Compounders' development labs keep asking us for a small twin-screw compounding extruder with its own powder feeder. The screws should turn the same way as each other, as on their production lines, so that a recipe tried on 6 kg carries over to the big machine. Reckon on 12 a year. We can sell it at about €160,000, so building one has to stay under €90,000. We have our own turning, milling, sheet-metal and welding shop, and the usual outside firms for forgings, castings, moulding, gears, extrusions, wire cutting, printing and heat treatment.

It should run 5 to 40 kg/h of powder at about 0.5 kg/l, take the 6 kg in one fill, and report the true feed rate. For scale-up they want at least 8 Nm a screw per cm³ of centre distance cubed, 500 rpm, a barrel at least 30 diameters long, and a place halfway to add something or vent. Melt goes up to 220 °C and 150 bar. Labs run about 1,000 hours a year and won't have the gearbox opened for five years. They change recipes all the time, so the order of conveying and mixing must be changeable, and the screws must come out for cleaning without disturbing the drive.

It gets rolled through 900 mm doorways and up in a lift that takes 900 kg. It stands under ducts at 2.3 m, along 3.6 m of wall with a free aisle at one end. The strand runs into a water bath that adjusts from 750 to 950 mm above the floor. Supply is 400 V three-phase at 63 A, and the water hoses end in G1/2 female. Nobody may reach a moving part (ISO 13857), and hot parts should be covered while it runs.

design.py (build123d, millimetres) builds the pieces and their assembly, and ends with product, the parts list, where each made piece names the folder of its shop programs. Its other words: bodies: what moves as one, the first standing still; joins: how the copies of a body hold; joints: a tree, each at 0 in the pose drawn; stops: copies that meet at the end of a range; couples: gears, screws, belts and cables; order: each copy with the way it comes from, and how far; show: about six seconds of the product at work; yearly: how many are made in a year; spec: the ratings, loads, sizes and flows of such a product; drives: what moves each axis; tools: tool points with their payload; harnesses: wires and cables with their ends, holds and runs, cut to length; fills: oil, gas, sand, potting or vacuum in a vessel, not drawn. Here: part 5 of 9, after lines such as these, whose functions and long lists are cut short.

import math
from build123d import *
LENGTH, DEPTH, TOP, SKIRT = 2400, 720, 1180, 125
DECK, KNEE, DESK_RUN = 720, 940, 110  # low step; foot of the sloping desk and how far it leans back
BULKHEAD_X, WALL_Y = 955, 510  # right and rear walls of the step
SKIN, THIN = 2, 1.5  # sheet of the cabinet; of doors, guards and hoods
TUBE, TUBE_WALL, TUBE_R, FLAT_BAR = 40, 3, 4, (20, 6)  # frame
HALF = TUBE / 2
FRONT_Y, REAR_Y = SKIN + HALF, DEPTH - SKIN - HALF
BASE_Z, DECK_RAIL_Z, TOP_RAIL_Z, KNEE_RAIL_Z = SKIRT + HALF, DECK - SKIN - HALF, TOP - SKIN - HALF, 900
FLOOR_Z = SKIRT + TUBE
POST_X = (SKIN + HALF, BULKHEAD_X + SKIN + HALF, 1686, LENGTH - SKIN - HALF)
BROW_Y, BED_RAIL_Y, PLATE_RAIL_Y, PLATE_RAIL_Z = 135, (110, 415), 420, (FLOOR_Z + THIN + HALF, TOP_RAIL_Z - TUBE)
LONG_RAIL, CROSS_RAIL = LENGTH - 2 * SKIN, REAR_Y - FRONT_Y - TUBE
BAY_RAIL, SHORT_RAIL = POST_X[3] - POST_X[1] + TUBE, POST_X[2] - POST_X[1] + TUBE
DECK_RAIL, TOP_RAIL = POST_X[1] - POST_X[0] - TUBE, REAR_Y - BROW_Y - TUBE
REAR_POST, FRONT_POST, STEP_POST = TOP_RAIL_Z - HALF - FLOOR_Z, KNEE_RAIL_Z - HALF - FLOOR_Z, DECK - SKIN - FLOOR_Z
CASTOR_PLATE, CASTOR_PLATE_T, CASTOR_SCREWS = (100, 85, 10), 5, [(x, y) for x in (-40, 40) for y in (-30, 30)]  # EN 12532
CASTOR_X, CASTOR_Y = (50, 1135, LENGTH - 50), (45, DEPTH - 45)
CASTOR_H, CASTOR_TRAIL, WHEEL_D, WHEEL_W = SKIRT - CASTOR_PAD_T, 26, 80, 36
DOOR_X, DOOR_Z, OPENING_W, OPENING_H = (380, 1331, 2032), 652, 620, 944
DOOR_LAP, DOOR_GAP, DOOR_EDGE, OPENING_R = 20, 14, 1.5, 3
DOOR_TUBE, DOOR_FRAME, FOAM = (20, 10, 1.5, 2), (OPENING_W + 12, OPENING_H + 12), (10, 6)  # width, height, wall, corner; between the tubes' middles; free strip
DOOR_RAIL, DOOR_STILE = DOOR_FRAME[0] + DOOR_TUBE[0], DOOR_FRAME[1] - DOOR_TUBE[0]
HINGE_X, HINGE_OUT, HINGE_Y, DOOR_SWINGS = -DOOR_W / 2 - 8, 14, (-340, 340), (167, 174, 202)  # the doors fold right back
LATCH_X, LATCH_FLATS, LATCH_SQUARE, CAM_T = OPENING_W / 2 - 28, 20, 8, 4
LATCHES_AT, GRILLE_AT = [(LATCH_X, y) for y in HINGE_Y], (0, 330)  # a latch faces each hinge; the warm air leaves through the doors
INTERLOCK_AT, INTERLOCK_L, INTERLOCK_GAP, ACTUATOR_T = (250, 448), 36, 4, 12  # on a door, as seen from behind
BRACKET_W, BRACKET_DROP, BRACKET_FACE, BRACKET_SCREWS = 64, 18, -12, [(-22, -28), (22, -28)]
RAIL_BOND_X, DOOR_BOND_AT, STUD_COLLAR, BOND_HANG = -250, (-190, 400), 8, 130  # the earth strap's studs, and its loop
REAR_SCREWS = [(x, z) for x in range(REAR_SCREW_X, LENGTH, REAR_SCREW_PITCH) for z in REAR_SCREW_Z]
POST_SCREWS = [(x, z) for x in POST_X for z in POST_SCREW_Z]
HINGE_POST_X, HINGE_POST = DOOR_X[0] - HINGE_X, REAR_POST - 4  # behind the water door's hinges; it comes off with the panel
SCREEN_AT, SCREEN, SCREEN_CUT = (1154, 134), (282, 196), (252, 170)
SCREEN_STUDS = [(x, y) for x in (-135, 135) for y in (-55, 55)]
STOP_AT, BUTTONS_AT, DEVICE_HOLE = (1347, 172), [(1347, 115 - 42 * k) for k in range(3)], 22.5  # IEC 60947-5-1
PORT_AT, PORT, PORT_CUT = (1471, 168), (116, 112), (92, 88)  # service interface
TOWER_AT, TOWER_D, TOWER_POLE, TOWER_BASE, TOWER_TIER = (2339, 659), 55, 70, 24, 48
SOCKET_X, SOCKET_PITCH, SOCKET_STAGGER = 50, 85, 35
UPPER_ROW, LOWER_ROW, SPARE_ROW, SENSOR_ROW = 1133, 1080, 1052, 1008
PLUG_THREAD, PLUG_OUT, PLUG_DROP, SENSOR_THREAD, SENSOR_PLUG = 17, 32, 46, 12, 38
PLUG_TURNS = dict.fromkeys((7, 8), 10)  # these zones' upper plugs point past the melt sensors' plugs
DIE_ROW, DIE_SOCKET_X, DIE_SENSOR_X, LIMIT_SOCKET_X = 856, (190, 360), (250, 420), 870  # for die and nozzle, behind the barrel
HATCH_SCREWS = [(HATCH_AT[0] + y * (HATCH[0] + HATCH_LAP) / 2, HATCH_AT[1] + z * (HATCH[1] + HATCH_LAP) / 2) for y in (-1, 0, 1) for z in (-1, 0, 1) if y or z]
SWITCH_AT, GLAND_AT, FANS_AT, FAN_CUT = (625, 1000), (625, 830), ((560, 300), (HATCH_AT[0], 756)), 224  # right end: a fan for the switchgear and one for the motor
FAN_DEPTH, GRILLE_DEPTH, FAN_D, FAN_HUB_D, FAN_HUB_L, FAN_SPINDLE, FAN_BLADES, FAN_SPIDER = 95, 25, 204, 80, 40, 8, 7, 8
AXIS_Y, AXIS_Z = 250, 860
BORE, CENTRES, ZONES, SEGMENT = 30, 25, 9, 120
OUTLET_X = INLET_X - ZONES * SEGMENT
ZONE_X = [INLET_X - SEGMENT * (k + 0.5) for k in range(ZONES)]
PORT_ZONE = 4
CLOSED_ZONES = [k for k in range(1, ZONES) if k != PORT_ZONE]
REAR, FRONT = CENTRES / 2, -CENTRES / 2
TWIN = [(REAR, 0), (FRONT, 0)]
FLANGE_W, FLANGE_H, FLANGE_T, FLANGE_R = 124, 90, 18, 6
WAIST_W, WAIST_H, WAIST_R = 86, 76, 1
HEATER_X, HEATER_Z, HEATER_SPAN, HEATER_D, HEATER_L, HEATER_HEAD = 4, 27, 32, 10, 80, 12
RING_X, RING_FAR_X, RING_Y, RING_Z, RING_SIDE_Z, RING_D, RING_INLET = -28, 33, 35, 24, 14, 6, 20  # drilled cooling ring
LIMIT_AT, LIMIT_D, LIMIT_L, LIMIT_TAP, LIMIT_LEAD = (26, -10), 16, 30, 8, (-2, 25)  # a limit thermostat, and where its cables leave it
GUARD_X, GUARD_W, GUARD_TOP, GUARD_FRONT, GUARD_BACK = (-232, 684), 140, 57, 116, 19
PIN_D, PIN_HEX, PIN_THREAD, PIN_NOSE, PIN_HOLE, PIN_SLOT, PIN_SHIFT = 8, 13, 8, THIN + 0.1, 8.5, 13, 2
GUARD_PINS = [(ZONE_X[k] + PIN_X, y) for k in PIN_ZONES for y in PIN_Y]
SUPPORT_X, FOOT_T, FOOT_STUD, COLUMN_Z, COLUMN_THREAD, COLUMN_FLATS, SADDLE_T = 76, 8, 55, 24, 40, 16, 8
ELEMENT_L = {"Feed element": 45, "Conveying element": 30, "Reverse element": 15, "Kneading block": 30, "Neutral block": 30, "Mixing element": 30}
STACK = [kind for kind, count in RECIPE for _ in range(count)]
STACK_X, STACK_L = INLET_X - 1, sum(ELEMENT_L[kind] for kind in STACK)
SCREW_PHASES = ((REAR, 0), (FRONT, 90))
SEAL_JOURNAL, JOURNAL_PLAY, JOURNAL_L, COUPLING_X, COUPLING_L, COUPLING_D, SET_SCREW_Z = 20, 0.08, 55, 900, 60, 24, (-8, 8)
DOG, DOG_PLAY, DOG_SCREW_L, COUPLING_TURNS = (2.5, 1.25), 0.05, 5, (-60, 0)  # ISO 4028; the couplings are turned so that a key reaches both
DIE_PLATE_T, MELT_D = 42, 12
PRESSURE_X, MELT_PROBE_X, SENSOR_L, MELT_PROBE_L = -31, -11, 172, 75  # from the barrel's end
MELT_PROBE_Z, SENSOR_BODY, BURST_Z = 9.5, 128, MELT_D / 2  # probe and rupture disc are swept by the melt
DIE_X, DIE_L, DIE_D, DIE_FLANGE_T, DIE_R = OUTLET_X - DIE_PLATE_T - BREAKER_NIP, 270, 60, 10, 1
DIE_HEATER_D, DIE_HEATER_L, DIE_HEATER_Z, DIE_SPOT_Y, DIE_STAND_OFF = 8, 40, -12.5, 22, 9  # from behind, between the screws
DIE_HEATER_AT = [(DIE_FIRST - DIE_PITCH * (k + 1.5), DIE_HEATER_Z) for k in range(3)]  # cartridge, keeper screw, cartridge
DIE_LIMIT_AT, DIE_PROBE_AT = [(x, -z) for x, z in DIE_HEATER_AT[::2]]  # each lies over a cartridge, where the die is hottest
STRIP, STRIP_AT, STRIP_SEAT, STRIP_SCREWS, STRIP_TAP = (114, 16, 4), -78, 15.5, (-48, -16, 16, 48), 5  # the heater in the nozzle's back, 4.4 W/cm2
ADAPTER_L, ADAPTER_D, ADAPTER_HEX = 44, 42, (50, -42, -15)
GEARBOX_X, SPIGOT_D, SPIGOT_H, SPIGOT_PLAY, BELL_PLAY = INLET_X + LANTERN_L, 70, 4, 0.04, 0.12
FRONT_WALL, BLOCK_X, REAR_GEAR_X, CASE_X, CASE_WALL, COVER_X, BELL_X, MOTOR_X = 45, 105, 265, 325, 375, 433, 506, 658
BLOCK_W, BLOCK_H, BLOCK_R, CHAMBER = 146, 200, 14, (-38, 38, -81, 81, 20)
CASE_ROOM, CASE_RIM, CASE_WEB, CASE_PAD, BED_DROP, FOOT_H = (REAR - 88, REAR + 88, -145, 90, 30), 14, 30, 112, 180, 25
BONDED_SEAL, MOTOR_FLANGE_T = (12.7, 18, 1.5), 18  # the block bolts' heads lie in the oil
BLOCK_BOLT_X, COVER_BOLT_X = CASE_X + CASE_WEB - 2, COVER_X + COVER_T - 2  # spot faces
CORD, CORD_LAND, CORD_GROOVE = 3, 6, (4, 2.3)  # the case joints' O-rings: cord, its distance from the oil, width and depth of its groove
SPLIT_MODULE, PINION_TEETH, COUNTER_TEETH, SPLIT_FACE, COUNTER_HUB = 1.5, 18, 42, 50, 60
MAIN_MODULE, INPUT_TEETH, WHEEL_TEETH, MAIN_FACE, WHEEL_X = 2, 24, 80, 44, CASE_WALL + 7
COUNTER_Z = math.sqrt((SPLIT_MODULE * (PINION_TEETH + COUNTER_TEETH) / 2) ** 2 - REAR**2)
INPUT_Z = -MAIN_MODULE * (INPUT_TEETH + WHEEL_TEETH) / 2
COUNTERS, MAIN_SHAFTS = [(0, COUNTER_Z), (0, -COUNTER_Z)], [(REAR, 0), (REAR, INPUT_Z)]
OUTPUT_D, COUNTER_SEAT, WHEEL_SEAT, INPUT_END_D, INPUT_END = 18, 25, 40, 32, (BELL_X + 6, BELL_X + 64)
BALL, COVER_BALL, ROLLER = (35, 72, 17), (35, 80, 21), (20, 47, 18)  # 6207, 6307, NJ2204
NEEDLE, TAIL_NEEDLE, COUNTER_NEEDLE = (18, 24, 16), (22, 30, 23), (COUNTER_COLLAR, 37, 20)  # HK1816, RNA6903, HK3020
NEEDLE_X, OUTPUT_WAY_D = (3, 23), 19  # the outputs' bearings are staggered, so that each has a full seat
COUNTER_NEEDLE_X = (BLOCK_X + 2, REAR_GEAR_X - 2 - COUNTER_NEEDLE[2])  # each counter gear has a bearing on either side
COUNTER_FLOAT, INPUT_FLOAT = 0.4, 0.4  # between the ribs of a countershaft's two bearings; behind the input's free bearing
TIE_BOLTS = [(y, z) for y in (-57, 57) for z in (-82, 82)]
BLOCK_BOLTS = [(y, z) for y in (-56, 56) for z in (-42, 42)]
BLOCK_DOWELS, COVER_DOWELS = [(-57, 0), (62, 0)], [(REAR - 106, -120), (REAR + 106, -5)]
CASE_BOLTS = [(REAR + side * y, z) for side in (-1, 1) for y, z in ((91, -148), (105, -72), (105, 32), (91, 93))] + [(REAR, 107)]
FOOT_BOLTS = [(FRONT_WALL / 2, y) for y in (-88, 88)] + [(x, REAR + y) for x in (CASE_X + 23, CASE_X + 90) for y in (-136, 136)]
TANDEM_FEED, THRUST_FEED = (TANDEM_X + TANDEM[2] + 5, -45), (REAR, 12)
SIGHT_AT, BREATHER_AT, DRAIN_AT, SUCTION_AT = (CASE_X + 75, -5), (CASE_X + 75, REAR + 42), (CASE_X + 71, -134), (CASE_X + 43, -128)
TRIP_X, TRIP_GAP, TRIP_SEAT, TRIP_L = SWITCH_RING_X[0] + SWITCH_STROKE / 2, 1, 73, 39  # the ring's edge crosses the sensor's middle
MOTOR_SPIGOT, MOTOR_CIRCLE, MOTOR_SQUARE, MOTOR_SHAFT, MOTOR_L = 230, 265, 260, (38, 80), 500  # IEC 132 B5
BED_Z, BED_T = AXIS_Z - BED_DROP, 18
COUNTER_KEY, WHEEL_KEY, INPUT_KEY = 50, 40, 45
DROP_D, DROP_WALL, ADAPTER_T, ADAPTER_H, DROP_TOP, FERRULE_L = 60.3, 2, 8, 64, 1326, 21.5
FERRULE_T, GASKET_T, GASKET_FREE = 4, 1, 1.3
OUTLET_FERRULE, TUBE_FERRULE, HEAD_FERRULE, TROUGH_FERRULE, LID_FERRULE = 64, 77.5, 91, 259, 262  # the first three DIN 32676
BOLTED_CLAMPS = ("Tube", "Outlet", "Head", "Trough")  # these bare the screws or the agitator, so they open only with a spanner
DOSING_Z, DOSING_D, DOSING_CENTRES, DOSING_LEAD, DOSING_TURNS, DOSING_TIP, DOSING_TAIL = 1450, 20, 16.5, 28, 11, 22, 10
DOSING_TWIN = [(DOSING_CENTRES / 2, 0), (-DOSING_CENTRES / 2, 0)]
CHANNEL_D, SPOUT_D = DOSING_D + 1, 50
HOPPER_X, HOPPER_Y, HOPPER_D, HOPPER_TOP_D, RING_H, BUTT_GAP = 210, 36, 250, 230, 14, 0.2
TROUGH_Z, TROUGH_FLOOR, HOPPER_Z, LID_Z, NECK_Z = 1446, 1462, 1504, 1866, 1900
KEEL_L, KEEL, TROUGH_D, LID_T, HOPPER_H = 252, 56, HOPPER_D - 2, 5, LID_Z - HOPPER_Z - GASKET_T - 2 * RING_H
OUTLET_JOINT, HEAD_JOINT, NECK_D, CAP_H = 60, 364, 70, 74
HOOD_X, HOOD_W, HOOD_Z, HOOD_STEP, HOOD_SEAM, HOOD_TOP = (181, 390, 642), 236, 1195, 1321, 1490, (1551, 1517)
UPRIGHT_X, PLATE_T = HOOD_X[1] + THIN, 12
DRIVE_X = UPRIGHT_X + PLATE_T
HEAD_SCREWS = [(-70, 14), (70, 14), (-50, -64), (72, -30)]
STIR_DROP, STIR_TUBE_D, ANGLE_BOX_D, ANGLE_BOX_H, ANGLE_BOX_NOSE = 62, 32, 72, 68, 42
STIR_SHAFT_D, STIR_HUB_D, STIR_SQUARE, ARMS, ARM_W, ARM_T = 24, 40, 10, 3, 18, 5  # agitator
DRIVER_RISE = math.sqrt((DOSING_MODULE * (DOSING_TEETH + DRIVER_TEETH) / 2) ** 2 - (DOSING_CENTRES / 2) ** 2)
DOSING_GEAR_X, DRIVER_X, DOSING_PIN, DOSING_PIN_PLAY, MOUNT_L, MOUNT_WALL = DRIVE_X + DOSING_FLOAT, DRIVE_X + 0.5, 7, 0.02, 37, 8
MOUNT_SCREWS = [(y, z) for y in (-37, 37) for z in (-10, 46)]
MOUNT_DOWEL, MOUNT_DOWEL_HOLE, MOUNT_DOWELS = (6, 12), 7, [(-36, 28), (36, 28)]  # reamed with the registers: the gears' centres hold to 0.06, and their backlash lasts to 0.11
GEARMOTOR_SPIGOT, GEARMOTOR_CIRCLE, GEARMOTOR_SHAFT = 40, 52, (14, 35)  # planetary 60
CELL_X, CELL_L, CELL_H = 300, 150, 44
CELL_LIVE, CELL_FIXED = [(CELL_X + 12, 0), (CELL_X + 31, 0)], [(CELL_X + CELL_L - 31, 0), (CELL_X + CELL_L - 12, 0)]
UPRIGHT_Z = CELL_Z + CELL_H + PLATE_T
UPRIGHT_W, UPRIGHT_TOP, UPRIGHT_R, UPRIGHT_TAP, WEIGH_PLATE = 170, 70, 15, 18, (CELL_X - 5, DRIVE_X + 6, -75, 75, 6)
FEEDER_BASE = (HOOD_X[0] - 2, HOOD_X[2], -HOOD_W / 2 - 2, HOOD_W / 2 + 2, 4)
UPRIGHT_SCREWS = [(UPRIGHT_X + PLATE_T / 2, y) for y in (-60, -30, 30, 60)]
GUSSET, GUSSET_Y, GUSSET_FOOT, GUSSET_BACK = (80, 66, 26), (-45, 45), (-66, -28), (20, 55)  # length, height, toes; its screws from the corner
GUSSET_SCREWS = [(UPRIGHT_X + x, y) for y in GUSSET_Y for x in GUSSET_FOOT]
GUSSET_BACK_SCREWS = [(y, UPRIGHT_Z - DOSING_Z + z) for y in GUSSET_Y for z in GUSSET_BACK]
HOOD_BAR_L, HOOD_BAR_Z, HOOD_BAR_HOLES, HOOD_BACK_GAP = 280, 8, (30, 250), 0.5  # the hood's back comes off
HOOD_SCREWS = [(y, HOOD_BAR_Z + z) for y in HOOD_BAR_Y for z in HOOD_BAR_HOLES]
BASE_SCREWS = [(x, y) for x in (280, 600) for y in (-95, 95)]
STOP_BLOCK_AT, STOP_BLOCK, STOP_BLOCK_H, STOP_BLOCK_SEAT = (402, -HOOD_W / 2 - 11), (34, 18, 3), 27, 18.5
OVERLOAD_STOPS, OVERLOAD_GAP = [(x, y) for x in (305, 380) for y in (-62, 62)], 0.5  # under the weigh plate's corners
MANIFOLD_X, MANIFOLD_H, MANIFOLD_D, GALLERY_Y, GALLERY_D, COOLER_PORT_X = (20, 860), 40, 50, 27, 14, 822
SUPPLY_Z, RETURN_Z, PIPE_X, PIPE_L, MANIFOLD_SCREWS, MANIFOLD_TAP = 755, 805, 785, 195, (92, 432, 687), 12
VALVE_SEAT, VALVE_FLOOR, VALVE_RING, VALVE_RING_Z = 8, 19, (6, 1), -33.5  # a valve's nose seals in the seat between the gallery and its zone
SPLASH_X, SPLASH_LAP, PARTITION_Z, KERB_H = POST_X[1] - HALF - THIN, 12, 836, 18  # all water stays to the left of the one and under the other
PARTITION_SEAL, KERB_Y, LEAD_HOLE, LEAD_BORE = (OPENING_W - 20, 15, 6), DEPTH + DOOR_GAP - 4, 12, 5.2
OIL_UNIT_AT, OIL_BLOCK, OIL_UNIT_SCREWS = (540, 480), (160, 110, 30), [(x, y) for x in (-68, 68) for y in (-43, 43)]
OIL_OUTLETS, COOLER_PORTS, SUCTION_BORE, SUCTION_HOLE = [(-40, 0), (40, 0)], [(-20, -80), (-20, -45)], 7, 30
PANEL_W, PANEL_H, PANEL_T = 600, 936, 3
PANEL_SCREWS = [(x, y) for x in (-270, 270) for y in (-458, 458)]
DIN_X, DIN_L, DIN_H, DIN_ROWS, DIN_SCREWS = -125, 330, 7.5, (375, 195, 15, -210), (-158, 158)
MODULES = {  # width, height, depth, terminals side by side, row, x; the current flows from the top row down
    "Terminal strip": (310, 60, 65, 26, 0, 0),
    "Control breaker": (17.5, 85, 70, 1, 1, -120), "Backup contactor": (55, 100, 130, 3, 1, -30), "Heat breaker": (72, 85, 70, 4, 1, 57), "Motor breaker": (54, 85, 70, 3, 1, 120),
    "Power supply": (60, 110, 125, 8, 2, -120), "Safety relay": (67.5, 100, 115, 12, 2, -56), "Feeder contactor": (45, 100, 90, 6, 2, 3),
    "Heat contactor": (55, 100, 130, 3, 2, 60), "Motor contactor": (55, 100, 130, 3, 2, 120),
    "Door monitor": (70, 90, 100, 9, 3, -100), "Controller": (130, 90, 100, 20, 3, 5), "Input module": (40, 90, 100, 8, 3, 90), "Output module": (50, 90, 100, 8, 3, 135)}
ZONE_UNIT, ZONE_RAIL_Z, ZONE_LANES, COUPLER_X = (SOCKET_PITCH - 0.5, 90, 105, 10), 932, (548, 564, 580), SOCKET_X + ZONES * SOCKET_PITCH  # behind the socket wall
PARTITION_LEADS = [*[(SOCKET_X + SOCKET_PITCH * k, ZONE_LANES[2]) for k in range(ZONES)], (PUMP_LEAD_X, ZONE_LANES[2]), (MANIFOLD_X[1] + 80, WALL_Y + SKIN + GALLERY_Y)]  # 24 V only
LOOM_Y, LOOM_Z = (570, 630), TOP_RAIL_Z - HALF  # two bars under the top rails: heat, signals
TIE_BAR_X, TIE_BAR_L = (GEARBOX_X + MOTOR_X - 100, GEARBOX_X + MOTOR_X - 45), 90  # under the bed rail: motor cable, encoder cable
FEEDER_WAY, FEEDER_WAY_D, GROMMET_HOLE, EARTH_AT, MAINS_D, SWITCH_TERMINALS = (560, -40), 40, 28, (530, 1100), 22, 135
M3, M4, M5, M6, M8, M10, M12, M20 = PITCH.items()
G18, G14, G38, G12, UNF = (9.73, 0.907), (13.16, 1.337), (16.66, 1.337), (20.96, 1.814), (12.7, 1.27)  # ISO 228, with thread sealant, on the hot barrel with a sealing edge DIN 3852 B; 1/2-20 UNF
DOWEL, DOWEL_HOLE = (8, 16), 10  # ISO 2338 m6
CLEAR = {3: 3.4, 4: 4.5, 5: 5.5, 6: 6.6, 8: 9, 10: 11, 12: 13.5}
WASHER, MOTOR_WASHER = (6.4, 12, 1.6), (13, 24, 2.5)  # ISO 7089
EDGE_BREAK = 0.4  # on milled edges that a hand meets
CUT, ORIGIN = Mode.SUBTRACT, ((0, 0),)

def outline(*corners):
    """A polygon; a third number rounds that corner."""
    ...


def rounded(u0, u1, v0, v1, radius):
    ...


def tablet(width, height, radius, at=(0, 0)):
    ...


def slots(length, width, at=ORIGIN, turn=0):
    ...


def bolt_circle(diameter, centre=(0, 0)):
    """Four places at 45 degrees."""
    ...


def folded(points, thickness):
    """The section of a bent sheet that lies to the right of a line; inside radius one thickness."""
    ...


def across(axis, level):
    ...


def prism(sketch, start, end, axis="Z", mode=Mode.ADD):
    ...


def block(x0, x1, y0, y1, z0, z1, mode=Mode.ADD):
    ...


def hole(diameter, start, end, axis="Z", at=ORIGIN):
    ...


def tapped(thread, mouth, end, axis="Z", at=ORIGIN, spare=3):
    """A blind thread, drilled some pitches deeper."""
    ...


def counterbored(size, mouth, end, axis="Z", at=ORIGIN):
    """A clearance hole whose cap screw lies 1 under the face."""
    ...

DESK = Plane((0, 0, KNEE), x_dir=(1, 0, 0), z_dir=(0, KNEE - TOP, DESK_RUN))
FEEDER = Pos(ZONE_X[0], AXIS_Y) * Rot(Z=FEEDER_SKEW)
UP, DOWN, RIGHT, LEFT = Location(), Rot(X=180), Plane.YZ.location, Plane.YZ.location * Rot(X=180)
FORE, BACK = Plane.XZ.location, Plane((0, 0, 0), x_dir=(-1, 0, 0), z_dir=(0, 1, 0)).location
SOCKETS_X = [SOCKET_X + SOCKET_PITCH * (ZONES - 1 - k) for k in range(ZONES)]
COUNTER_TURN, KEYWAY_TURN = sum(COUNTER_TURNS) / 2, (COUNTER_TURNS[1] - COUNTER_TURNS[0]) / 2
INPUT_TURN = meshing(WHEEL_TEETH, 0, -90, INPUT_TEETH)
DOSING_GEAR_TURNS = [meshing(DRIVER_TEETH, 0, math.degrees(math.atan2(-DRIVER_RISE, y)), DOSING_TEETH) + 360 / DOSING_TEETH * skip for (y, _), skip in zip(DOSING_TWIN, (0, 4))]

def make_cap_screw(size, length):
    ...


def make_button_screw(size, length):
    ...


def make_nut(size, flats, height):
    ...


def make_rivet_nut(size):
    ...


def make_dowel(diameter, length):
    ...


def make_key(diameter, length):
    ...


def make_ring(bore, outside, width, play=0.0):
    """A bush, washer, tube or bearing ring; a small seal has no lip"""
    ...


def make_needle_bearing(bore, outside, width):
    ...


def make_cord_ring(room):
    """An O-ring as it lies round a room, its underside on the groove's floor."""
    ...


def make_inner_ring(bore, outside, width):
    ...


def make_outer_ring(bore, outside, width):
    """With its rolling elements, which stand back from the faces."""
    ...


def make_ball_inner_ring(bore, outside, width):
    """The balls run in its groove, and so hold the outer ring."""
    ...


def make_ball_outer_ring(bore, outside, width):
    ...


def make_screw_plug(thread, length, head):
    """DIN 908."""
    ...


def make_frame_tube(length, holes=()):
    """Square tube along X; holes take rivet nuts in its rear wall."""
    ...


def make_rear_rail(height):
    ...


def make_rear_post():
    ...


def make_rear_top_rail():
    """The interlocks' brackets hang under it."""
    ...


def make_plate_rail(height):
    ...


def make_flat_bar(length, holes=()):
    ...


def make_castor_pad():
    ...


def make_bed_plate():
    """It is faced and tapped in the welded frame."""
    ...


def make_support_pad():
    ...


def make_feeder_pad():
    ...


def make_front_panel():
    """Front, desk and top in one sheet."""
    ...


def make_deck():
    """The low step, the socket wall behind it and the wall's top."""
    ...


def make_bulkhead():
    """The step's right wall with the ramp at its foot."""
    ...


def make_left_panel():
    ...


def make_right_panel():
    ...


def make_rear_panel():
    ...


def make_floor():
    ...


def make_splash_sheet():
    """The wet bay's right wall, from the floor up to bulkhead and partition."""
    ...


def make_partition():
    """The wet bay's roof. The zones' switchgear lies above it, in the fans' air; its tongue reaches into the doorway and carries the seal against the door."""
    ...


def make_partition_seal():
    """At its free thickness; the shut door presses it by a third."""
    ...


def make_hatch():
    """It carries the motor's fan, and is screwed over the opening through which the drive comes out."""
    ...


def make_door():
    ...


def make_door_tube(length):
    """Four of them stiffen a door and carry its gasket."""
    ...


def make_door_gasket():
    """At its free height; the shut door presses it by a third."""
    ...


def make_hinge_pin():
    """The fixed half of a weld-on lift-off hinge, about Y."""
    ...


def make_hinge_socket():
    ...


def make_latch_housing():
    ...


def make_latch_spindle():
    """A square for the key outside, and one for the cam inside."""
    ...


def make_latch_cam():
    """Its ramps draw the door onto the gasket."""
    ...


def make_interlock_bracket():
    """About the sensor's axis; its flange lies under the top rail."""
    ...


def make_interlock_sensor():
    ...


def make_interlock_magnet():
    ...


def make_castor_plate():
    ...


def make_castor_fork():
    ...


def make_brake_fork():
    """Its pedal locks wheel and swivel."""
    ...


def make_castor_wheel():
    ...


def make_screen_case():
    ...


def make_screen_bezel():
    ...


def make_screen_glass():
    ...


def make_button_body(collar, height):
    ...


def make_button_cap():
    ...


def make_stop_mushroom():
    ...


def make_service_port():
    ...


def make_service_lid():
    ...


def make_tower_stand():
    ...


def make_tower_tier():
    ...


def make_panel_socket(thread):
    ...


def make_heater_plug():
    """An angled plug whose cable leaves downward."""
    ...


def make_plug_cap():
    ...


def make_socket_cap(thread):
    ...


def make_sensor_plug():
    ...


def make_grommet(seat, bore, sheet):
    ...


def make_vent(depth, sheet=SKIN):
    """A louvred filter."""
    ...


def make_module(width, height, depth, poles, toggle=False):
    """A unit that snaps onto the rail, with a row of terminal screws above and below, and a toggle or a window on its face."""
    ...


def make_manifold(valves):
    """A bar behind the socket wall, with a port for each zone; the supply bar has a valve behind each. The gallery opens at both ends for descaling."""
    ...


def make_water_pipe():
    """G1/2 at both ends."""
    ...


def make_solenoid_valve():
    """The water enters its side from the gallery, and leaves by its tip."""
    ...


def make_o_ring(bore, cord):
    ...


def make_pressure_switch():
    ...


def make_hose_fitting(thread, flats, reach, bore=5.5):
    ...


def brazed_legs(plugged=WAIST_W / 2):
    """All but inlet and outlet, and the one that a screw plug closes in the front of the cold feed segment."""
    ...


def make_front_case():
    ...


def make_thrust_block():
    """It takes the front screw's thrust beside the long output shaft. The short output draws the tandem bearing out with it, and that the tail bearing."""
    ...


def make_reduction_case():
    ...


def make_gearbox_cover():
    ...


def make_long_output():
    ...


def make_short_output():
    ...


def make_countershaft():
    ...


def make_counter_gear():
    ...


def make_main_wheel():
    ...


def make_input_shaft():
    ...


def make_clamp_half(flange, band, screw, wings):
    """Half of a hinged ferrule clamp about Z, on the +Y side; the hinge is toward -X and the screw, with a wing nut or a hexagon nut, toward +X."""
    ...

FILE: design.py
def make_upright():
    """About the dosing screws; z through its thickness."""
    side, foot, stir = UPRIGHT_W / 2, UPRIGHT_Z - DOSING_Z, (HOPPER_Y, -STIR_DROP)
    with BuildPart() as part:
        prism(outline((-side, foot), (side, foot), (side, UPRIGHT_TOP, UPRIGHT_R), (-side, UPRIGHT_TOP, UPRIGHT_R)), 0, PLATE_T)
        hole(SPOUT_D, 0, PLATE_T)
        hole(GEARMOTOR_SPIGOT, 0, PLATE_T, at=[stir])
        counterbored(5, 0, PLATE_T, at=bolt_circle(GEARMOTOR_CIRCLE, stir))
        hole(M6[0], 0, PLATE_T, at=HEAD_SCREWS)
        hole(M5[0], 0, PLATE_T, at=MOUNT_SCREWS)
        hole(MOUNT_DOWEL[0], 0, PLATE_T, at=MOUNT_DOWELS)
        hole(CLEAR[6], 0, PLATE_T, at=GUSSET_BACK_SCREWS)
        tapped(M6, foot, foot + UPRIGHT_TAP, "Y", [(y, PLATE_T / 2) for _, y in UPRIGHT_SCREWS])
    return part.part


def make_gusset():
    """Two of them lead the hopper's overhang into the weigh plate; x from the upright, y up."""
    length, height, toe = GUSSET
    with BuildPart() as part:
        prism(outline((0, 0), (0, height), (-toe, height, 10), (-length, toe, 10), (-length, 0)), -PLATE_T / 2, PLATE_T / 2)
        tapped(M6, 0, UPRIGHT_TAP, "Y", [(x, 0) for x in GUSSET_FOOT])
        tapped(M6, 0, -UPRIGHT_TAP, "X", [(y, 0) for y in GUSSET_BACK])
    return part.part


def make_weigh_plate():
    with BuildPart() as part:
        prism(rounded(*WEIGH_PLATE), 0, PLATE_T)
        hole(CLEAR[6], 0, PLATE_T, at=CELL_LIVE)
        counterbored(6, 0, PLATE_T, at=UPRIGHT_SCREWS + GUSSET_SCREWS)
    return part.part


def make_load_cell():
    start, end, land = CELL_X, CELL_X + CELL_L, 42
    with BuildPart() as part:
        prism(outline((start, 2), (end - land, 2), (end - land, 0), (end, 0), (end, CELL_H - 2), (start + land, CELL_H - 2), (start + land, CELL_H), (start, CELL_H)), -19, 19, "Y")
        prism(slots(60, 28, [(start + CELL_L / 2, CELL_H / 2)]), -19, 19, "Y", CUT)
        hole(6, 0, 18, at=CELL_FIXED)
        hole(6, CELL_H - 18, CELL_H, at=CELL_LIVE)
    return part.part


# ================================================================ feeder base and hood
def make_feeder_base():
    with BuildPart() as part:
        prism(rounded(*FEEDER_BASE), 0, PLATE_T)
        chamfer(part.edges().filter_by(Plane.XY), EDGE_BREAK)
        hole(CLEAR[6], 0, PLATE_T, at=BASE_SCREWS)
        counterbored(6, 0, PLATE_T, at=CELL_FIXED)
        hole(M6[0], 0, PLATE_T, at=OVERLOAD_STOPS)
        hole(FEEDER_WAY_D, 0, PLATE_T, at=[FEEDER_WAY])
    return part.part


def make_stop_block():
    """It locates the feeder over the drop tube."""
    with BuildPart() as part:
        prism(tablet(*STOP_BLOCK), 0, STOP_BLOCK_H)
        hole(CLEAR[6], 0, STOP_BLOCK_H)
        hole(WASHER[1] + 1, STOP_BLOCK_SEAT, STOP_BLOCK_H)
    return part.part


def hood_corners():
    (left, wall, right), (high, low) = HOOD_X, HOOD_TOP
    return [(x, z - HOOD_Z) for x, z in ((left, HOOD_Z), (left, HOOD_STEP), (wall, HOOD_STEP), (wall, high), (right, low), (right, HOOD_Z))]


def make_hood():
    with BuildPart() as part:
        prism(folded([*hood_corners()[:-1], (HOOD_X[2], HOOD_SEAM - HOOD_Z)], THIN), THIN - HOOD_W / 2, HOOD_W / 2 - THIN, "Y")
        wall, level = (HOOD_X[1], UPRIGHT_X, "X"), DOSING_Z - HOOD_Z
        hole(SPOUT_D + 1, *wall, [(0, level)])
        hole(STIR_SHAFT_D + 4, *wall, [(HOPPER_Y, level - STIR_DROP)])
        hole(CLEAR[6], *wall, [(y, level + z) for y, z in HEAD_SCREWS])
    return part.part


def make_hood_back():
    side = HOOD_W / 2 - THIN - HOOD_BACK_GAP
    with BuildPart() as part:
        block(-THIN, 0, -side, side, 0, HOOD_SEAM - HOOD_Z - HOOD_BACK_GAP)
        hole(CLEAR[5], -THIN, 0, "X", HOOD_SCREWS)
    return part.part


def make_hood_side():
    radii = ((), (2 * THIN,), (THIN,), (2 * THIN,), (2 * THIN,), ())
    with BuildPart() as part:
        prism(outline(*[(*corner, *radius) for corner, radius in zip(hood_corners(), radii)]), 0, THIN, "Y")
    return part.part


# ================================================================ places
def on_axis(x, y=0, z=0, facing=UP, turn=0):
    return Pos(x, AXIS_Y + y, AXIS_Z + z) * facing * Rot(Z=turn)


def in_gearbox(x, y=0, z=0, facing=RIGHT, turn=0):
    return on_axis(GEARBOX_X + x, y, z, facing, turn)


def in_feeder(x, y, z, facing=UP, turn=0):
    return FEEDER * Pos(x, y, z) * facing * Rot(Z=turn)


def on_dosing(x, y=0, z=0, facing=RIGHT, turn=0):
    return in_feeder(x, y, DOSING_Z + z, facing, turn)


def on_hopper(z, facing=UP, turn=0):
    return in_feeder(HOPPER_X, HOPPER_Y, z, facing, turn)


def on_wall(x, z, out=0):
    return Pos(x, WALL_Y - out, z) * FORE


def on_desk(x, up, out=0):
    return DESK.location * Pos(x, up, out)


def on_end(y, z, out=0):
    return Pos(LENGTH + out, y, z) * RIGHT


def on_doors(x=0, y=0, z=0):
    return [Pos(middle, DEPTH, DOOR_Z) * BACK * Pos(x, y, z) for middle in DOOR_X]


def on_plate(x=0, y=0, z=0):
    return Pos(DOOR_X[2], PLATE_RAIL_Y + HALF + PANEL_T, DOOR_Z) * BACK * Pos(x, y, z)


def copies(piece, places, out=0):
    return [place * Pos(0, 0, out) * piece for place in places]


def module(name):
    *size, row, x = MODULES[name]
    return on_plate(DIN_X + x, DIN_ROWS[row], DIN_H) * make_module(*size, toggle="breaker" in name)


def on_zone_rail(x, out=DIN_H):
    return Pos(x, WALL_Y + SKIN + out, ZONE_RAIL_Z) * BACK


def stacked(name):
    """Where the elements of one kind lie: the rear screw's first, each from the feed end."""
    ends = [STACK_X - sum(ELEMENT_L[kind] for kind in STACK[: k + 1]) for k in range(len(STACK)) if STACK[k] == name]
    over = Pos(0, 0, ELEMENT_L[name]) * DOWN if name == "Mixing element" else UP
    return [on_axis(x, y, 0, RIGHT, turn) * (over if y == FRONT else UP) for y, turn in SCREW_PHASES for x in ends]


ACROSS, UPRIGHT = Rot(Z=90), Rot(Y=-90)
CASTORS = [Pos(x, y) * Rot(Z=turn) for y, turn in zip(CASTOR_Y, (0, 180)) for x in CASTOR_X]
WHEELS = [place * Pos(0, -CASTOR_TRAIL, WHEEL_D / 2) * RIGHT for place in CASTORS]
DOOR_FRAMES = on_doors(z=DOOR_GAP - DOOR_TUBE[1] / 2)
HINGES = [place * Pos(0, y, 0) for place in on_doors(HINGE_X, 0, HINGE_OUT) for y in HINGE_Y]
LATCHES = [place * Pos(*at) for place in on_doors() for at in LATCHES_AT]
BRACKET_SEATS = [place * Pos(x, 0, z) * FORE for place in on_doors(INTERLOCK_AT[0], LOOM_Z - DOOR_Z) for x, z in BRACKET_SCREWS]
REAR_SEATS = [Pos(x, DEPTH - SKIN, z) * BACK for x, z in REAR_SCREWS + POST_SCREWS]
PLATE_SEATS = [on_plate(x, y, -PANEL_T) for x, y in PANEL_SCREWS]
INTERLOCKS = on_doors(*INTERLOCK_AT, DOOR_GAP - ACTUATOR_T - INTERLOCK_GAP)
RAIL_STUDS, DOOR_STUDS = ([place * DOWN for place in on_doors(*at)] for at in ((RAIL_BOND_X, TOP_RAIL_Z - DOOR_Z, -SKIN - TUBE), (*DOOR_BOND_AT, DOOR_GAP)))
COUPLINGS = [on_axis(COUPLING_X, y, 0, RIGHT, phase + turn) for (y, phase), turn in zip(SCREW_PHASES, COUPLING_TURNS)]
COUNTERSHAFTS = [in_gearbox(0, 0, side * COUNTER_Z, turn=side * COUNTER_TURN) for side in (1, -1)]
GEAR_SEATS = [place * Pos(0, 0, start + COUNTER_HUB / 2) for place in COUNTERSHAFTS for start in (REAR_GEAR_X, FRONT_WALL)]
INPUT = in_gearbox(0, REAR, INPUT_Z, turn=INPUT_TURN)
MOTOR_FACE = in_gearbox(MOTOR_X, REAR, INPUT_Z)
MOTOR_SEATS = [MOTOR_FACE * Pos(x, y, MOTOR_FLANGE_T) for x, y in bolt_circle(MOTOR_CIRCLE)]
BLOCK_SEATS = [in_gearbox(BLOCK_BOLT_X, y, z) for y, z in BLOCK_BOLTS]
TRIP = in_gearbox(TRIP_X, REAR, INPUT_Z + TRIP_SEAT, UP)
BALL_SEATS = [*[in_gearbox(CASE_WALL - BALL[2], y, z) for y, z in MAIN_SHAFTS], in_gearbox(COVER_X, REAR, INPUT_Z)]
ROLLER_SEATS, ROLLER_FLOORS = ([in_gearbox(x, y, z) for y, z in COUNTERS for x in (CASE_X, FRONT_WALL - ROLLER[2] - play)] for play in (0, COUNTER_FLOAT))
HEATERS = [on_axis(ZONE_X[k] + HEATER_X, WAIST_W / 2, z, BACK) for z, zones in ((-HEATER_Z, range(ZONES)), (HEATER_Z, CLOSED_ZONES)) for k in zones]
DIE_PROBE, DIE_HEATER, DIE_LIMIT = [on_axis(DIE_X + x, DIE_SPOT_Y, z, BACK) for x, z in (DIE_PROBE_AT, DIE_HEATER_AT[1], DIE_LIMIT_AT)]
HEATER_PLUGS = [*[on_wall(x + SOCKET_STAGGER, LOWER_ROW) for x in SOCKETS_X], *[on_wall(SOCKETS_X[k], UPPER_ROW) * Rot(Z=PLUG_TURNS.get(k, 0)) for k in CLOSED_ZONES],
                *[on_wall(x, DIE_ROW) * Rot(Z=-90) for x in DIE_SOCKET_X]]
IDLE_SOCKETS = [on_wall(SOCKETS_X[k], UPPER_ROW) for k in (0, PORT_ZONE)]
HEATER_SOCKETS = HEATER_PLUGS + IDLE_SOCKETS
SENSOR_SOCKETS = [*[on_wall(x, z) for z in (SENSOR_ROW, SPARE_ROW) for x in SOCKETS_X], *[on_wall(x, DIE_ROW) for x in (*DIE_SENSOR_X, LIMIT_SOCKET_X)]]
SENSOR_PLUGS, SPARE_SOCKETS = SENSOR_SOCKETS[:ZONES] + SENSOR_SOCKETS[-5:], SENSOR_SOCKETS[ZONES:-5]
VALVES = [on_wall(x, SUPPLY_Z, -SKIN - MANIFOLD_D) * DOWN * Rot(Z=-90) for x in SOCKETS_X]
GALLERY_ENDS = [Pos(x, WALL_Y + SKIN + GALLERY_Y, z) * facing for z in (SUPPLY_Z, RETURN_Z) for x, facing in zip(MANIFOLD_X[::-1], (RIGHT, LEFT))]
WATER_PIPES = [on_wall(PIPE_X, z, -SKIN - MANIFOLD_D) * DOWN for z in (SUPPLY_Z, RETURN_Z)]
PROBES = [*[on_axis(x + HEATER_X, WAIST_W / 2, 0, BACK) for x in ZONE_X], DIE_PROBE]
WATER_IN = [on_axis(x + RING_X, RING_INLET, -WAIST_H / 2, DOWN, -90) for x in ZONE_X]
WATER_OUT = [on_axis(x + RING_X, WAIST_W / 2, RING_SIDE_Z, BACK, 30) for x in ZONE_X]
RING_PLUGS = [[on_axis(x) * Plane(across(axis, mouth).from_local_coords(at), z_dir=getattr(Axis, axis).direction * mouth).location
               for axis, mouth, _, at in brazed_legs(-FLANGE_W / 2 if x == ZONE_X[0] else WAIST_W / 2)] for x in ZONE_X]
LIMITS = [on_axis(x + LIMIT_AT[0], WAIST_W / 2, LIMIT_AT[1], BACK) for x in ZONE_X]
NOZZLE = on_axis(DIE_X - DIE_L - ADAPTER_L, facing=RIGHT)
GUARD_SEATS = [on_axis(x, y, GUARD_TOP - THIN + PIN_NOSE) for x, y in GUARD_PINS]
NOZZLE_HEATER = on_axis(DIE_X - DIE_L - ADAPTER_L + STRIP_AT, STRIP_SEAT, 0, BACK)
COOLER_ELBOWS = [on_wall(COOLER_PORT_X, z, -SKIN - MANIFOLD_D) * DOWN for z in (SUPPLY_Z, RETURN_Z)]
OIL_UNIT = Pos(SPLASH_X, *OIL_UNIT_AT) * RIGHT
COOLER_FITTINGS = [OIL_UNIT * Pos(x, OIL_BLOCK[1] / 2, z) * Rot(X=-90) for x, z in COOLER_PORTS]
OIL_FITTINGS = [OIL_UNIT * Pos(*at) for at in OIL_OUTLETS]
OIL_ELBOWS = [in_gearbox(*TANDEM_FEED, BLOCK_H / 2, UP, 90), in_gearbox(BELL_X, *THRUST_FEED)]
SUCTION_FITTINGS = [OIL_UNIT, in_gearbox(SUCTION_AT[0], REAR + CASE_PAD, SUCTION_AT[1], BACK, 30)]
PRESSURE_TIP, MELT_PROBE_TIP = on_axis(OUTLET_X + PRESSURE_X, 0, MELT_D / 2), on_axis(OUTLET_X + MELT_PROBE_X, 0, MELT_PROBE_Z)
FAN_SEATS = [on_end(*FANS_AT[0]), on_end(*FANS_AT[1], SKIN)]
FAN_ROTORS = [place * Pos(0, 0, FAN_SPIDER - FAN_DEPTH) for place in FAN_SEATS]
SUPPORT = Pos(SUPPORT_X, AXIS_Y, DECK)
GEARMOTORS = [on_dosing(DRIVE_X + MOUNT_L, 0, DRIVER_RISE), on_dosing(DRIVE_X, HOPPER_Y, -STIR_DROP)]
DOSING_GEARS = [on_dosing(DOSING_GEAR_X, y, 0, turn=turn) for (y, _), turn in zip(DOSING_TWIN, DOSING_GEAR_TURNS)]
DRIVER, ANGLE_BOX = on_dosing(DRIVER_X, 0, DRIVER_RISE), on_hopper(DOSING_Z - KEEL / 2)
LID = on_hopper(LID_Z + GASKET_T / 2)
CLAMPS = {  # flange, width of the band, place
    "Tube": (TUBE_FERRULE, 7, in_feeder(0, 0, DROP_TOP, turn=-60)), "Outlet": (OUTLET_FERRULE, 7, on_dosing(OUTLET_JOINT, turn=-125)),
    "Head": (HEAD_FERRULE, 4.5, on_dosing(HEAD_JOINT, turn=120)), "Trough": (TROUGH_FERRULE, 4.5, on_hopper(HOPPER_Z, turn=205)),
    "Lid": (LID_FERRULE, 8, on_hopper(LID_Z, turn=150)), "Neck": (HEAD_FERRULE, 7, on_hopper(NECK_Z, turn=200))}


def clamp_half(name, screw):
    flange, band, place = CLAMPS[name]
    return place * (UP if screw else DOWN) * make_clamp_half(flange, band, screw, name not in BOLTED_CLAMPS)


if __name__ == "__main__":
    assembly = Compound(children=[
        # frame
        Pos(SKIN, FRONT_Y, BASE_Z) * make_frame_tube(LONG_RAIL),  # Front sill-1
        Pos(SKIN, REAR_Y, BASE_Z) * make_rear_rail(BASE_Z),  # Rear sill-1
        Pos(SKIN, REAR_Y, TOP_RAIL_Z) * make_rear_top_rail(),  # Rear top rail-1
        *copies(make_frame_tube(CROSS_RAIL), [Pos(x, FRONT_Y + HALF, z) * ACROSS for z, row in (
            (BASE_Z, (*POST_X, CASTOR_X[1])), (BED_Z - BED_T - 3 * HALF, POST_X[1:3]), (DECK_RAIL_Z, POST_X[:1])) for x in row]),  # Cross rail
        *copies(make_rear_post(), [Pos(x, REAR_Y, FLOOR_Z) * UPRIGHT for x in POST_X]),  # Rear post
        *copies(make_frame_tube(FRONT_POST), [Pos(x, FRONT_Y, FLOOR_Z) * UPRIGHT for x in POST_X[1:]]),  # Front post
        Pos(POST_X[0], FRONT_Y, FLOOR_Z) * UPRIGHT * make_frame_tube(STEP_POST),  # Step post-1
        Pos(POST_X[0] + HALF, FRONT_Y, DECK_RAIL_Z) * make_frame_tube(DECK_RAIL),  # Deck rail-1
        *copies(make_frame_tube(BAY_RAIL), [Pos(POST_X[1] - HALF, y, z) for y, z in ((FRONT_Y, KNEE_RAIL_Z), (BROW_Y, TOP_RAIL_Z))]),  # Desk rail
        *copies(make_frame_tube(TOP_RAIL), [Pos(x, BROW_Y + HALF, TOP_RAIL_Z) * ACROSS for x in POST_X[1:]]),  # Top rail
        *copies(make_frame_tube(SHORT_RAIL), [Pos(POST_X[1] - HALF, y, BED_Z - BED_T - HALF) for y in BED_RAIL_Y]),  # Bed rail
        Pos(LENGTH - SKIN - SHORT_RAIL, PLATE_RAIL_Y, PLATE_RAIL_Z[0]) * make_plate_rail(PLATE_RAIL_Z[0]),  # Lower plate rail-1
        Pos(LENGTH - SKIN - SHORT_RAIL, PLATE_RAIL_Y, PLATE_RAIL_Z[1]) * make_plate_rail(PLATE_RAIL_Z[1]),  # Upper plate rail-1
        *copies(make_flat_bar(BAY_RAIL), [Pos(POST_X[1] - HALF, y, LOOM_Z) for y in LOOM_Y]),  # Loom bar
        *copies(make_flat_bar(TIE_BAR_L), [Pos(x, BED_RAIL_Y[1] + HALF, BED_Z - BED_T) * FORE * Rot(Z=-90) for x in TIE_BAR_X]),  # Tie bar
        Pos(GEARBOX_X, AXIS_Y, BED_Z) * make_bed_plate(),  # Bed plate-1
        SUPPORT * Pos(0, 0, -SKIN) * make_support_pad(),  # Support pad-1
        Pos(0, 0, TOP - SKIN) * make_feeder_pad(),  # Feeder pad-1
        *copies(make_castor_pad(), [place * Pos(0, 0, SKIRT) for place in CASTORS]),  # Castor pad
        *copies(make_castor_plate(), CASTORS[:3]),  # Castor plate
        *copies(make_castor_fork(), CASTORS[:3]),  # Castor fork
        *copies(make_castor_wheel(), WHEELS[:3]),  # Castor wheel
        *copies(make_castor_plate(), CASTORS[3:]),  # Brake castor plate
        *copies(make_brake_fork(), CASTORS[3:]),  # Brake castor fork
        *copies(make_castor_wheel(), WHEELS[3:]),  # Brake castor wheel
        *copies(make_cap_screw(8, 16), [place * Pos(x, y, CASTOR_H - CASTOR_PLATE_T) * DOWN for place in CASTORS for x, y in CASTOR_SCREWS]),  # Castor screw
        *copies(make_rivet_nut(6), REAR_SEATS + PLATE_SEATS + BRACKET_SEATS),  # Frame rivet nut
        # skin and doors
        Location() * make_front_panel(),  # Front panel-1
        Location() * make_deck(),  # Deck-1
        Location() * make_bulkhead(),  # Bulkhead-1
        Location() * make_left_panel(),  # Left panel-1
        Pos(LENGTH - SKIN, 0, 0) * make_right_panel(),  # Right panel-1
        Pos(SKIN, FRONT_Y + HALF, FLOOR_Z) * make_floor(),  # Floor sheet-1
        Pos(SPLASH_X, 0, 0) * make_splash_sheet(),  # Splash sheet-1
        Pos(0, 0, PARTITION_Z) * make_partition(),  # Partition-1
        Pos(DOOR_X[0], KERB_Y, PARTITION_Z - KERB_H) * make_partition_seal(),  # Partition seal-1
        *copies(make_grommet(LEAD_HOLE, LEAD_BORE, THIN), [Pos(x, y, PARTITION_Z) for x, y in PARTITION_LEADS]),  # Partition grommet
        Pos(LENGTH, 0, 0) * make_hatch(),  # Hatch-1
        *copies(make_rivet_nut(5), [on_end(*at) for at in HATCH_SCREWS]),  # Hatch rivet nut
        *copies(make_button_screw(5, 12), [on_end(*at, SKIN) for at in HATCH_SCREWS]),  # Hatch screw
        Pos(HINGE_POST_X, REAR_Y, FLOOR_Z + 2) * UPRIGHT * make_frame_tube(HINGE_POST),  # Hinge post-1
        Pos(0, DEPTH, 0) * make_rear_panel(),  # Rear panel-1
        *copies(make_button_screw(6, 16), REAR_SEATS, SKIN),  # Rear panel screw
        *copies(make_door(), on_doors()),  # Door
        *copies(make_door_tube(DOOR_RAIL), [place * Pos(0, side * DOOR_FRAME[1] / 2) for place in DOOR_FRAMES for side in (-1, 1)]),  # Door rail
        *copies(make_door_tube(DOOR_STILE), [place * Pos(side * DOOR_FRAME[0] / 2, 0) * ACROSS for place in DOOR_FRAMES for side in (-1, 1)]),  # Door stile
        *copies(make_door_gasket(), on_doors()),  # Door gasket
        *copies(make_hinge_pin(), HINGES),  # Hinge pin
        *copies(make_hinge_socket(), HINGES),  # Hinge socket
        *copies(make_latch_housing(), LATCHES, DOOR_GAP + THIN),  # Latch housing
        *copies(make_latch_spindle(), LATCHES, DOOR_GAP + THIN),  # Latch spindle
        *copies(make_nut(22, 27, 5), LATCHES, DOOR_GAP - 5),  # Latch nut
        *copies(make_latch_cam(), LATCHES, -SKIN),  # Latch cam
        *copies(make_button_screw(6, 12), [place * DOWN for place in LATCHES], SKIN + CAM_T),  # Latch screw
        *copies(make_vent(GRILLE_DEPTH, THIN), on_doors(*GRILLE_AT, DOOR_GAP + THIN)),  # Air outlet
        *copies(make_interlock_bracket(), on_doors(*INTERLOCK_AT)),  # Interlock bracket
        *copies(make_button_screw(6, 16), BRACKET_SEATS, SKIN),  # Bracket screw
        *copies(make_interlock_sensor(), INTERLOCKS),  # Interlock sensor
        *copies(make_nut(18, 24, 4), [place for z in (BRACKET_FACE - SKIN - 4, BRACKET_FACE) for place in on_doors(*INTERLOCK_AT, z)]),  # Interlock nut

        *copies(make_interlock_magnet(), on_doors(*INTERLOCK_AT, DOOR_GAP)),  # Interlock magnet
        *copies(make_button_screw(4, 10), on_doors(*INTERLOCK_AT, DOOR_GAP + THIN)),  # Magnet screw
        # controls
        on_desk(*SCREEN_AT) * make_screen_case(),  # Screen case-1
        on_desk(*SCREEN_AT) * make_screen_bezel(),  # Screen bezel-1
        on_desk(*SCREEN_AT) * make_screen_glass(),  # Screen glass-1
        *copies(make_nut(4, 7, 3.2), [on_desk(*SCREEN_AT, -SKIN) * Pos(x, y) * DOWN for x, y in SCREEN_STUDS]),  # Screen nut
        on_desk(*STOP_AT) * make_button_body(82, 12),  # Stop body-1
        on_desk(*STOP_AT) * make_stop_mushroom(),  # Stop mushroom-1
        *copies(make_button_body(31, 11), [on_desk(*at) for at in BUTTONS_AT]),  # Button body
        *copies(make_button_cap(), [on_desk(*at) for at in BUTTONS_AT]),  # Button cap
        *copies(make_nut(22, 27, 5), [on_desk(*at, -SKIN - 5) for at in (STOP_AT, *BUTTONS_AT)] + [Pos(*TOWER_AT, TOP - SKIN - 5)]),  # Device nut
        on_desk(*PORT_AT) * make_service_port(),  # Service port-1
        on_desk(*PORT_AT) * make_service_lid(),  # Service cover-1
        Pos(*TOWER_AT, TOP) * make_tower_stand(),  # Tower stand-1
        Pos(*TOWER_AT, TOP + TOWER_POLE + TOWER_BASE) * make_tower_tier(),  # Green lamp-1
        Pos(*TOWER_AT, TOP + TOWER_POLE + TOWER_BASE + TOWER_TIER) * make_tower_tier(),  # Amber lamp-1
        Pos(*TOWER_AT, TOP + TOWER_POLE + TOWER_BASE + 2 * TOWER_TIER) * make_tower_tier(),  # Red lamp-1
        Pos(*TOWER_AT, TOP + TOWER_POLE + TOWER_BASE + 3 * TOWER_TIER) * make_tower_tier(),  # Sounder-1
        # socket wall and water
        *copies(make_panel_socket(PLUG_THREAD), HEATER_SOCKETS),  # Heater socket
        *copies(make_nut(PLUG_THREAD, 21, 4), [place * Pos(0, 0, -SKIN - 4) for place in HEATER_SOCKETS]),  # Heater socket nut
        *copies(make_heater_plug(), HEATER_PLUGS),  # Heater plug
        *copies(make_plug_cap(), HEATER_PLUGS),  # Heater plug cap
        *copies(make_socket_cap(PLUG_THREAD), IDLE_SOCKETS),  # Socket cap
        *copies(make_panel_socket(SENSOR_THREAD), SENSOR_SOCKETS),  # Sensor socket
        *copies(make_nut(SENSOR_THREAD, 16, 4), [place * Pos(0, 0, -SKIN - 4) for place in SENSOR_SOCKETS]),  # Sensor socket nut
        *copies(make_sensor_plug(), SENSOR_PLUGS),  # Sensor plug
        *copies(make_socket_cap(SENSOR_THREAD), SPARE_SOCKETS),  # Sensor cap
        Pos(0, WALL_Y + SKIN, SUPPLY_Z) * make_manifold(True),  # Supply manifold-1
        Pos(0, WALL_Y + SKIN, RETURN_Z) * make_manifold(False),  # Return manifold-1
        *copies(make_button_screw(6, 12), [on_wall(x, z) for z in (SUPPLY_Z, RETURN_Z) for x in MANIFOLD_SCREWS]),  # Manifold screw
        *copies(make_solenoid_valve(), VALVES),  # Solenoid valve
        *copies(make_o_ring(*VALVE_RING), VALVES, VALVE_RING_Z),  # Valve O-ring
        *copies(make_hose_fitting(G14, 17, 10), [on_wall(x, SUPPLY_Z, -SKIN) for x in SOCKETS_X]),  # Supply fitting
        *copies(make_hose_fitting(G14, 17, 10), [on_wall(x, RETURN_Z, -SKIN) for x in SOCKETS_X]),  # Check valve
        *copies(make_water_pipe(), WATER_PIPES),  # Water pipe
        GALLERY_ENDS[0] * make_pressure_switch(),  # Water switch-1
        *copies(make_screw_plug(G38, 12, 22), GALLERY_ENDS[1:]),  # Gallery plug
        # gearbox and motor
        on_axis(GEARBOX_X) * make_front_case(),  # Front case-1
        on_axis(GEARBOX_X) * make_thrust_block(),  # Thrust block-1
        on_axis(GEARBOX_X) * make_reduction_case(),  # Reduction case-1
        on_axis(GEARBOX_X) * make_gearbox_cover(),  # Gearbox cover-1
        *copies(make_cord_ring(CHAMBER), [in_gearbox(x - CORD_GROOVE[1]) for x in (BLOCK_X, CASE_X)]),  # Block O-ring
        in_gearbox(COVER_X - CORD_GROOVE[1]) * make_cord_ring(CASE_ROOM),  # Cover O-ring-1
        *copies(make_dowel(*DOWEL), [in_gearbox(x - 8, y, z) for x, row in ((CASE_X, BLOCK_DOWELS), (BLOCK_X, BLOCK_DOWELS), (COVER_X, COVER_DOWELS)) for y, z in row]),  # Case dowel
        *copies(make_cap_screw(12, 110), [in_gearbox(13, y, z, LEFT) for y, z in TIE_BOLTS]),  # Tie bolt
        *copies(make_ring(*BONDED_SEAL), BLOCK_SEATS),  # Sealing washer
        *copies(make_cap_screw(12, 50), BLOCK_SEATS, BONDED_SEAL[2]),  # Block bolt
        *copies(make_cap_screw(12, 35), [in_gearbox(COVER_BOLT_X, y, z) for y, z in CASE_BOLTS]),  # Cover bolt
        *copies(make_cap_screw(12, 40), [in_gearbox(x, y, FOOT_H - BED_DROP, UP) for x, y in FOOT_BOLTS]),  # Foot bolt
        in_gearbox(0, REAR) * make_long_output(),  # Long output shaft-1
        in_gearbox(0, FRONT, turn=90) * make_short_output(),  # Short output shaft-1
        *copies(make_countershaft(), COUNTERSHAFTS),  # Countershaft
        *copies(make_key(COUNTER_SEAT, COUNTER_KEY), GEAR_SEATS),  # Counter key
        *copies(make_counter_gear(), [place * side * Rot(Z=-KEYWAY_TURN) for place, side in zip(GEAR_SEATS, (UP, DOWN, DOWN, UP))]),  # Counter gear
        in_gearbox(WHEEL_X, REAR) * make_main_wheel(),  # Main wheel-1
        in_gearbox((WHEEL_X + COVER_X) / 2, REAR) * make_key(WHEEL_SEAT, WHEEL_KEY),  # Wheel key-1
        INPUT * make_input_shaft(),  # Input shaft-1
        INPUT * Pos(0, 0, sum(INPUT_END) / 2) * make_key(INPUT_END_D, INPUT_KEY),  # Input key-1
        *copies(make_ball_inner_ring(*BALL), BALL_SEATS),  # Ball inner ring
        *copies(make_ball_outer_ring(*BALL), BALL_SEATS),  # Ball outer ring
        in_gearbox(COVER_X, REAR) * make_ball_inner_ring(*COVER_BALL),  # Cover ball inner ring-1
        in_gearbox(COVER_X, REAR) * make_ball_outer_ring(*COVER_BALL),  # Cover ball outer ring-1
        *copies(make_inner_ring(*ROLLER), ROLLER_SEATS),  # Roller inner ring
        *copies(make_outer_ring(*ROLLER), ROLLER_FLOORS),  # Roller outer ring
        *copies(make_needle_bearing(*NEEDLE), [in_gearbox(x, y) for x, (y, _) in zip(NEEDLE_X, TWIN)]),  # Needle bearing
        *copies(make_needle_bearing(*COUNTER_NEEDLE), [in_gearbox(x, y, z) for x in COUNTER_NEEDLE_X for y, z in COUNTERS]),  # Counter bearing
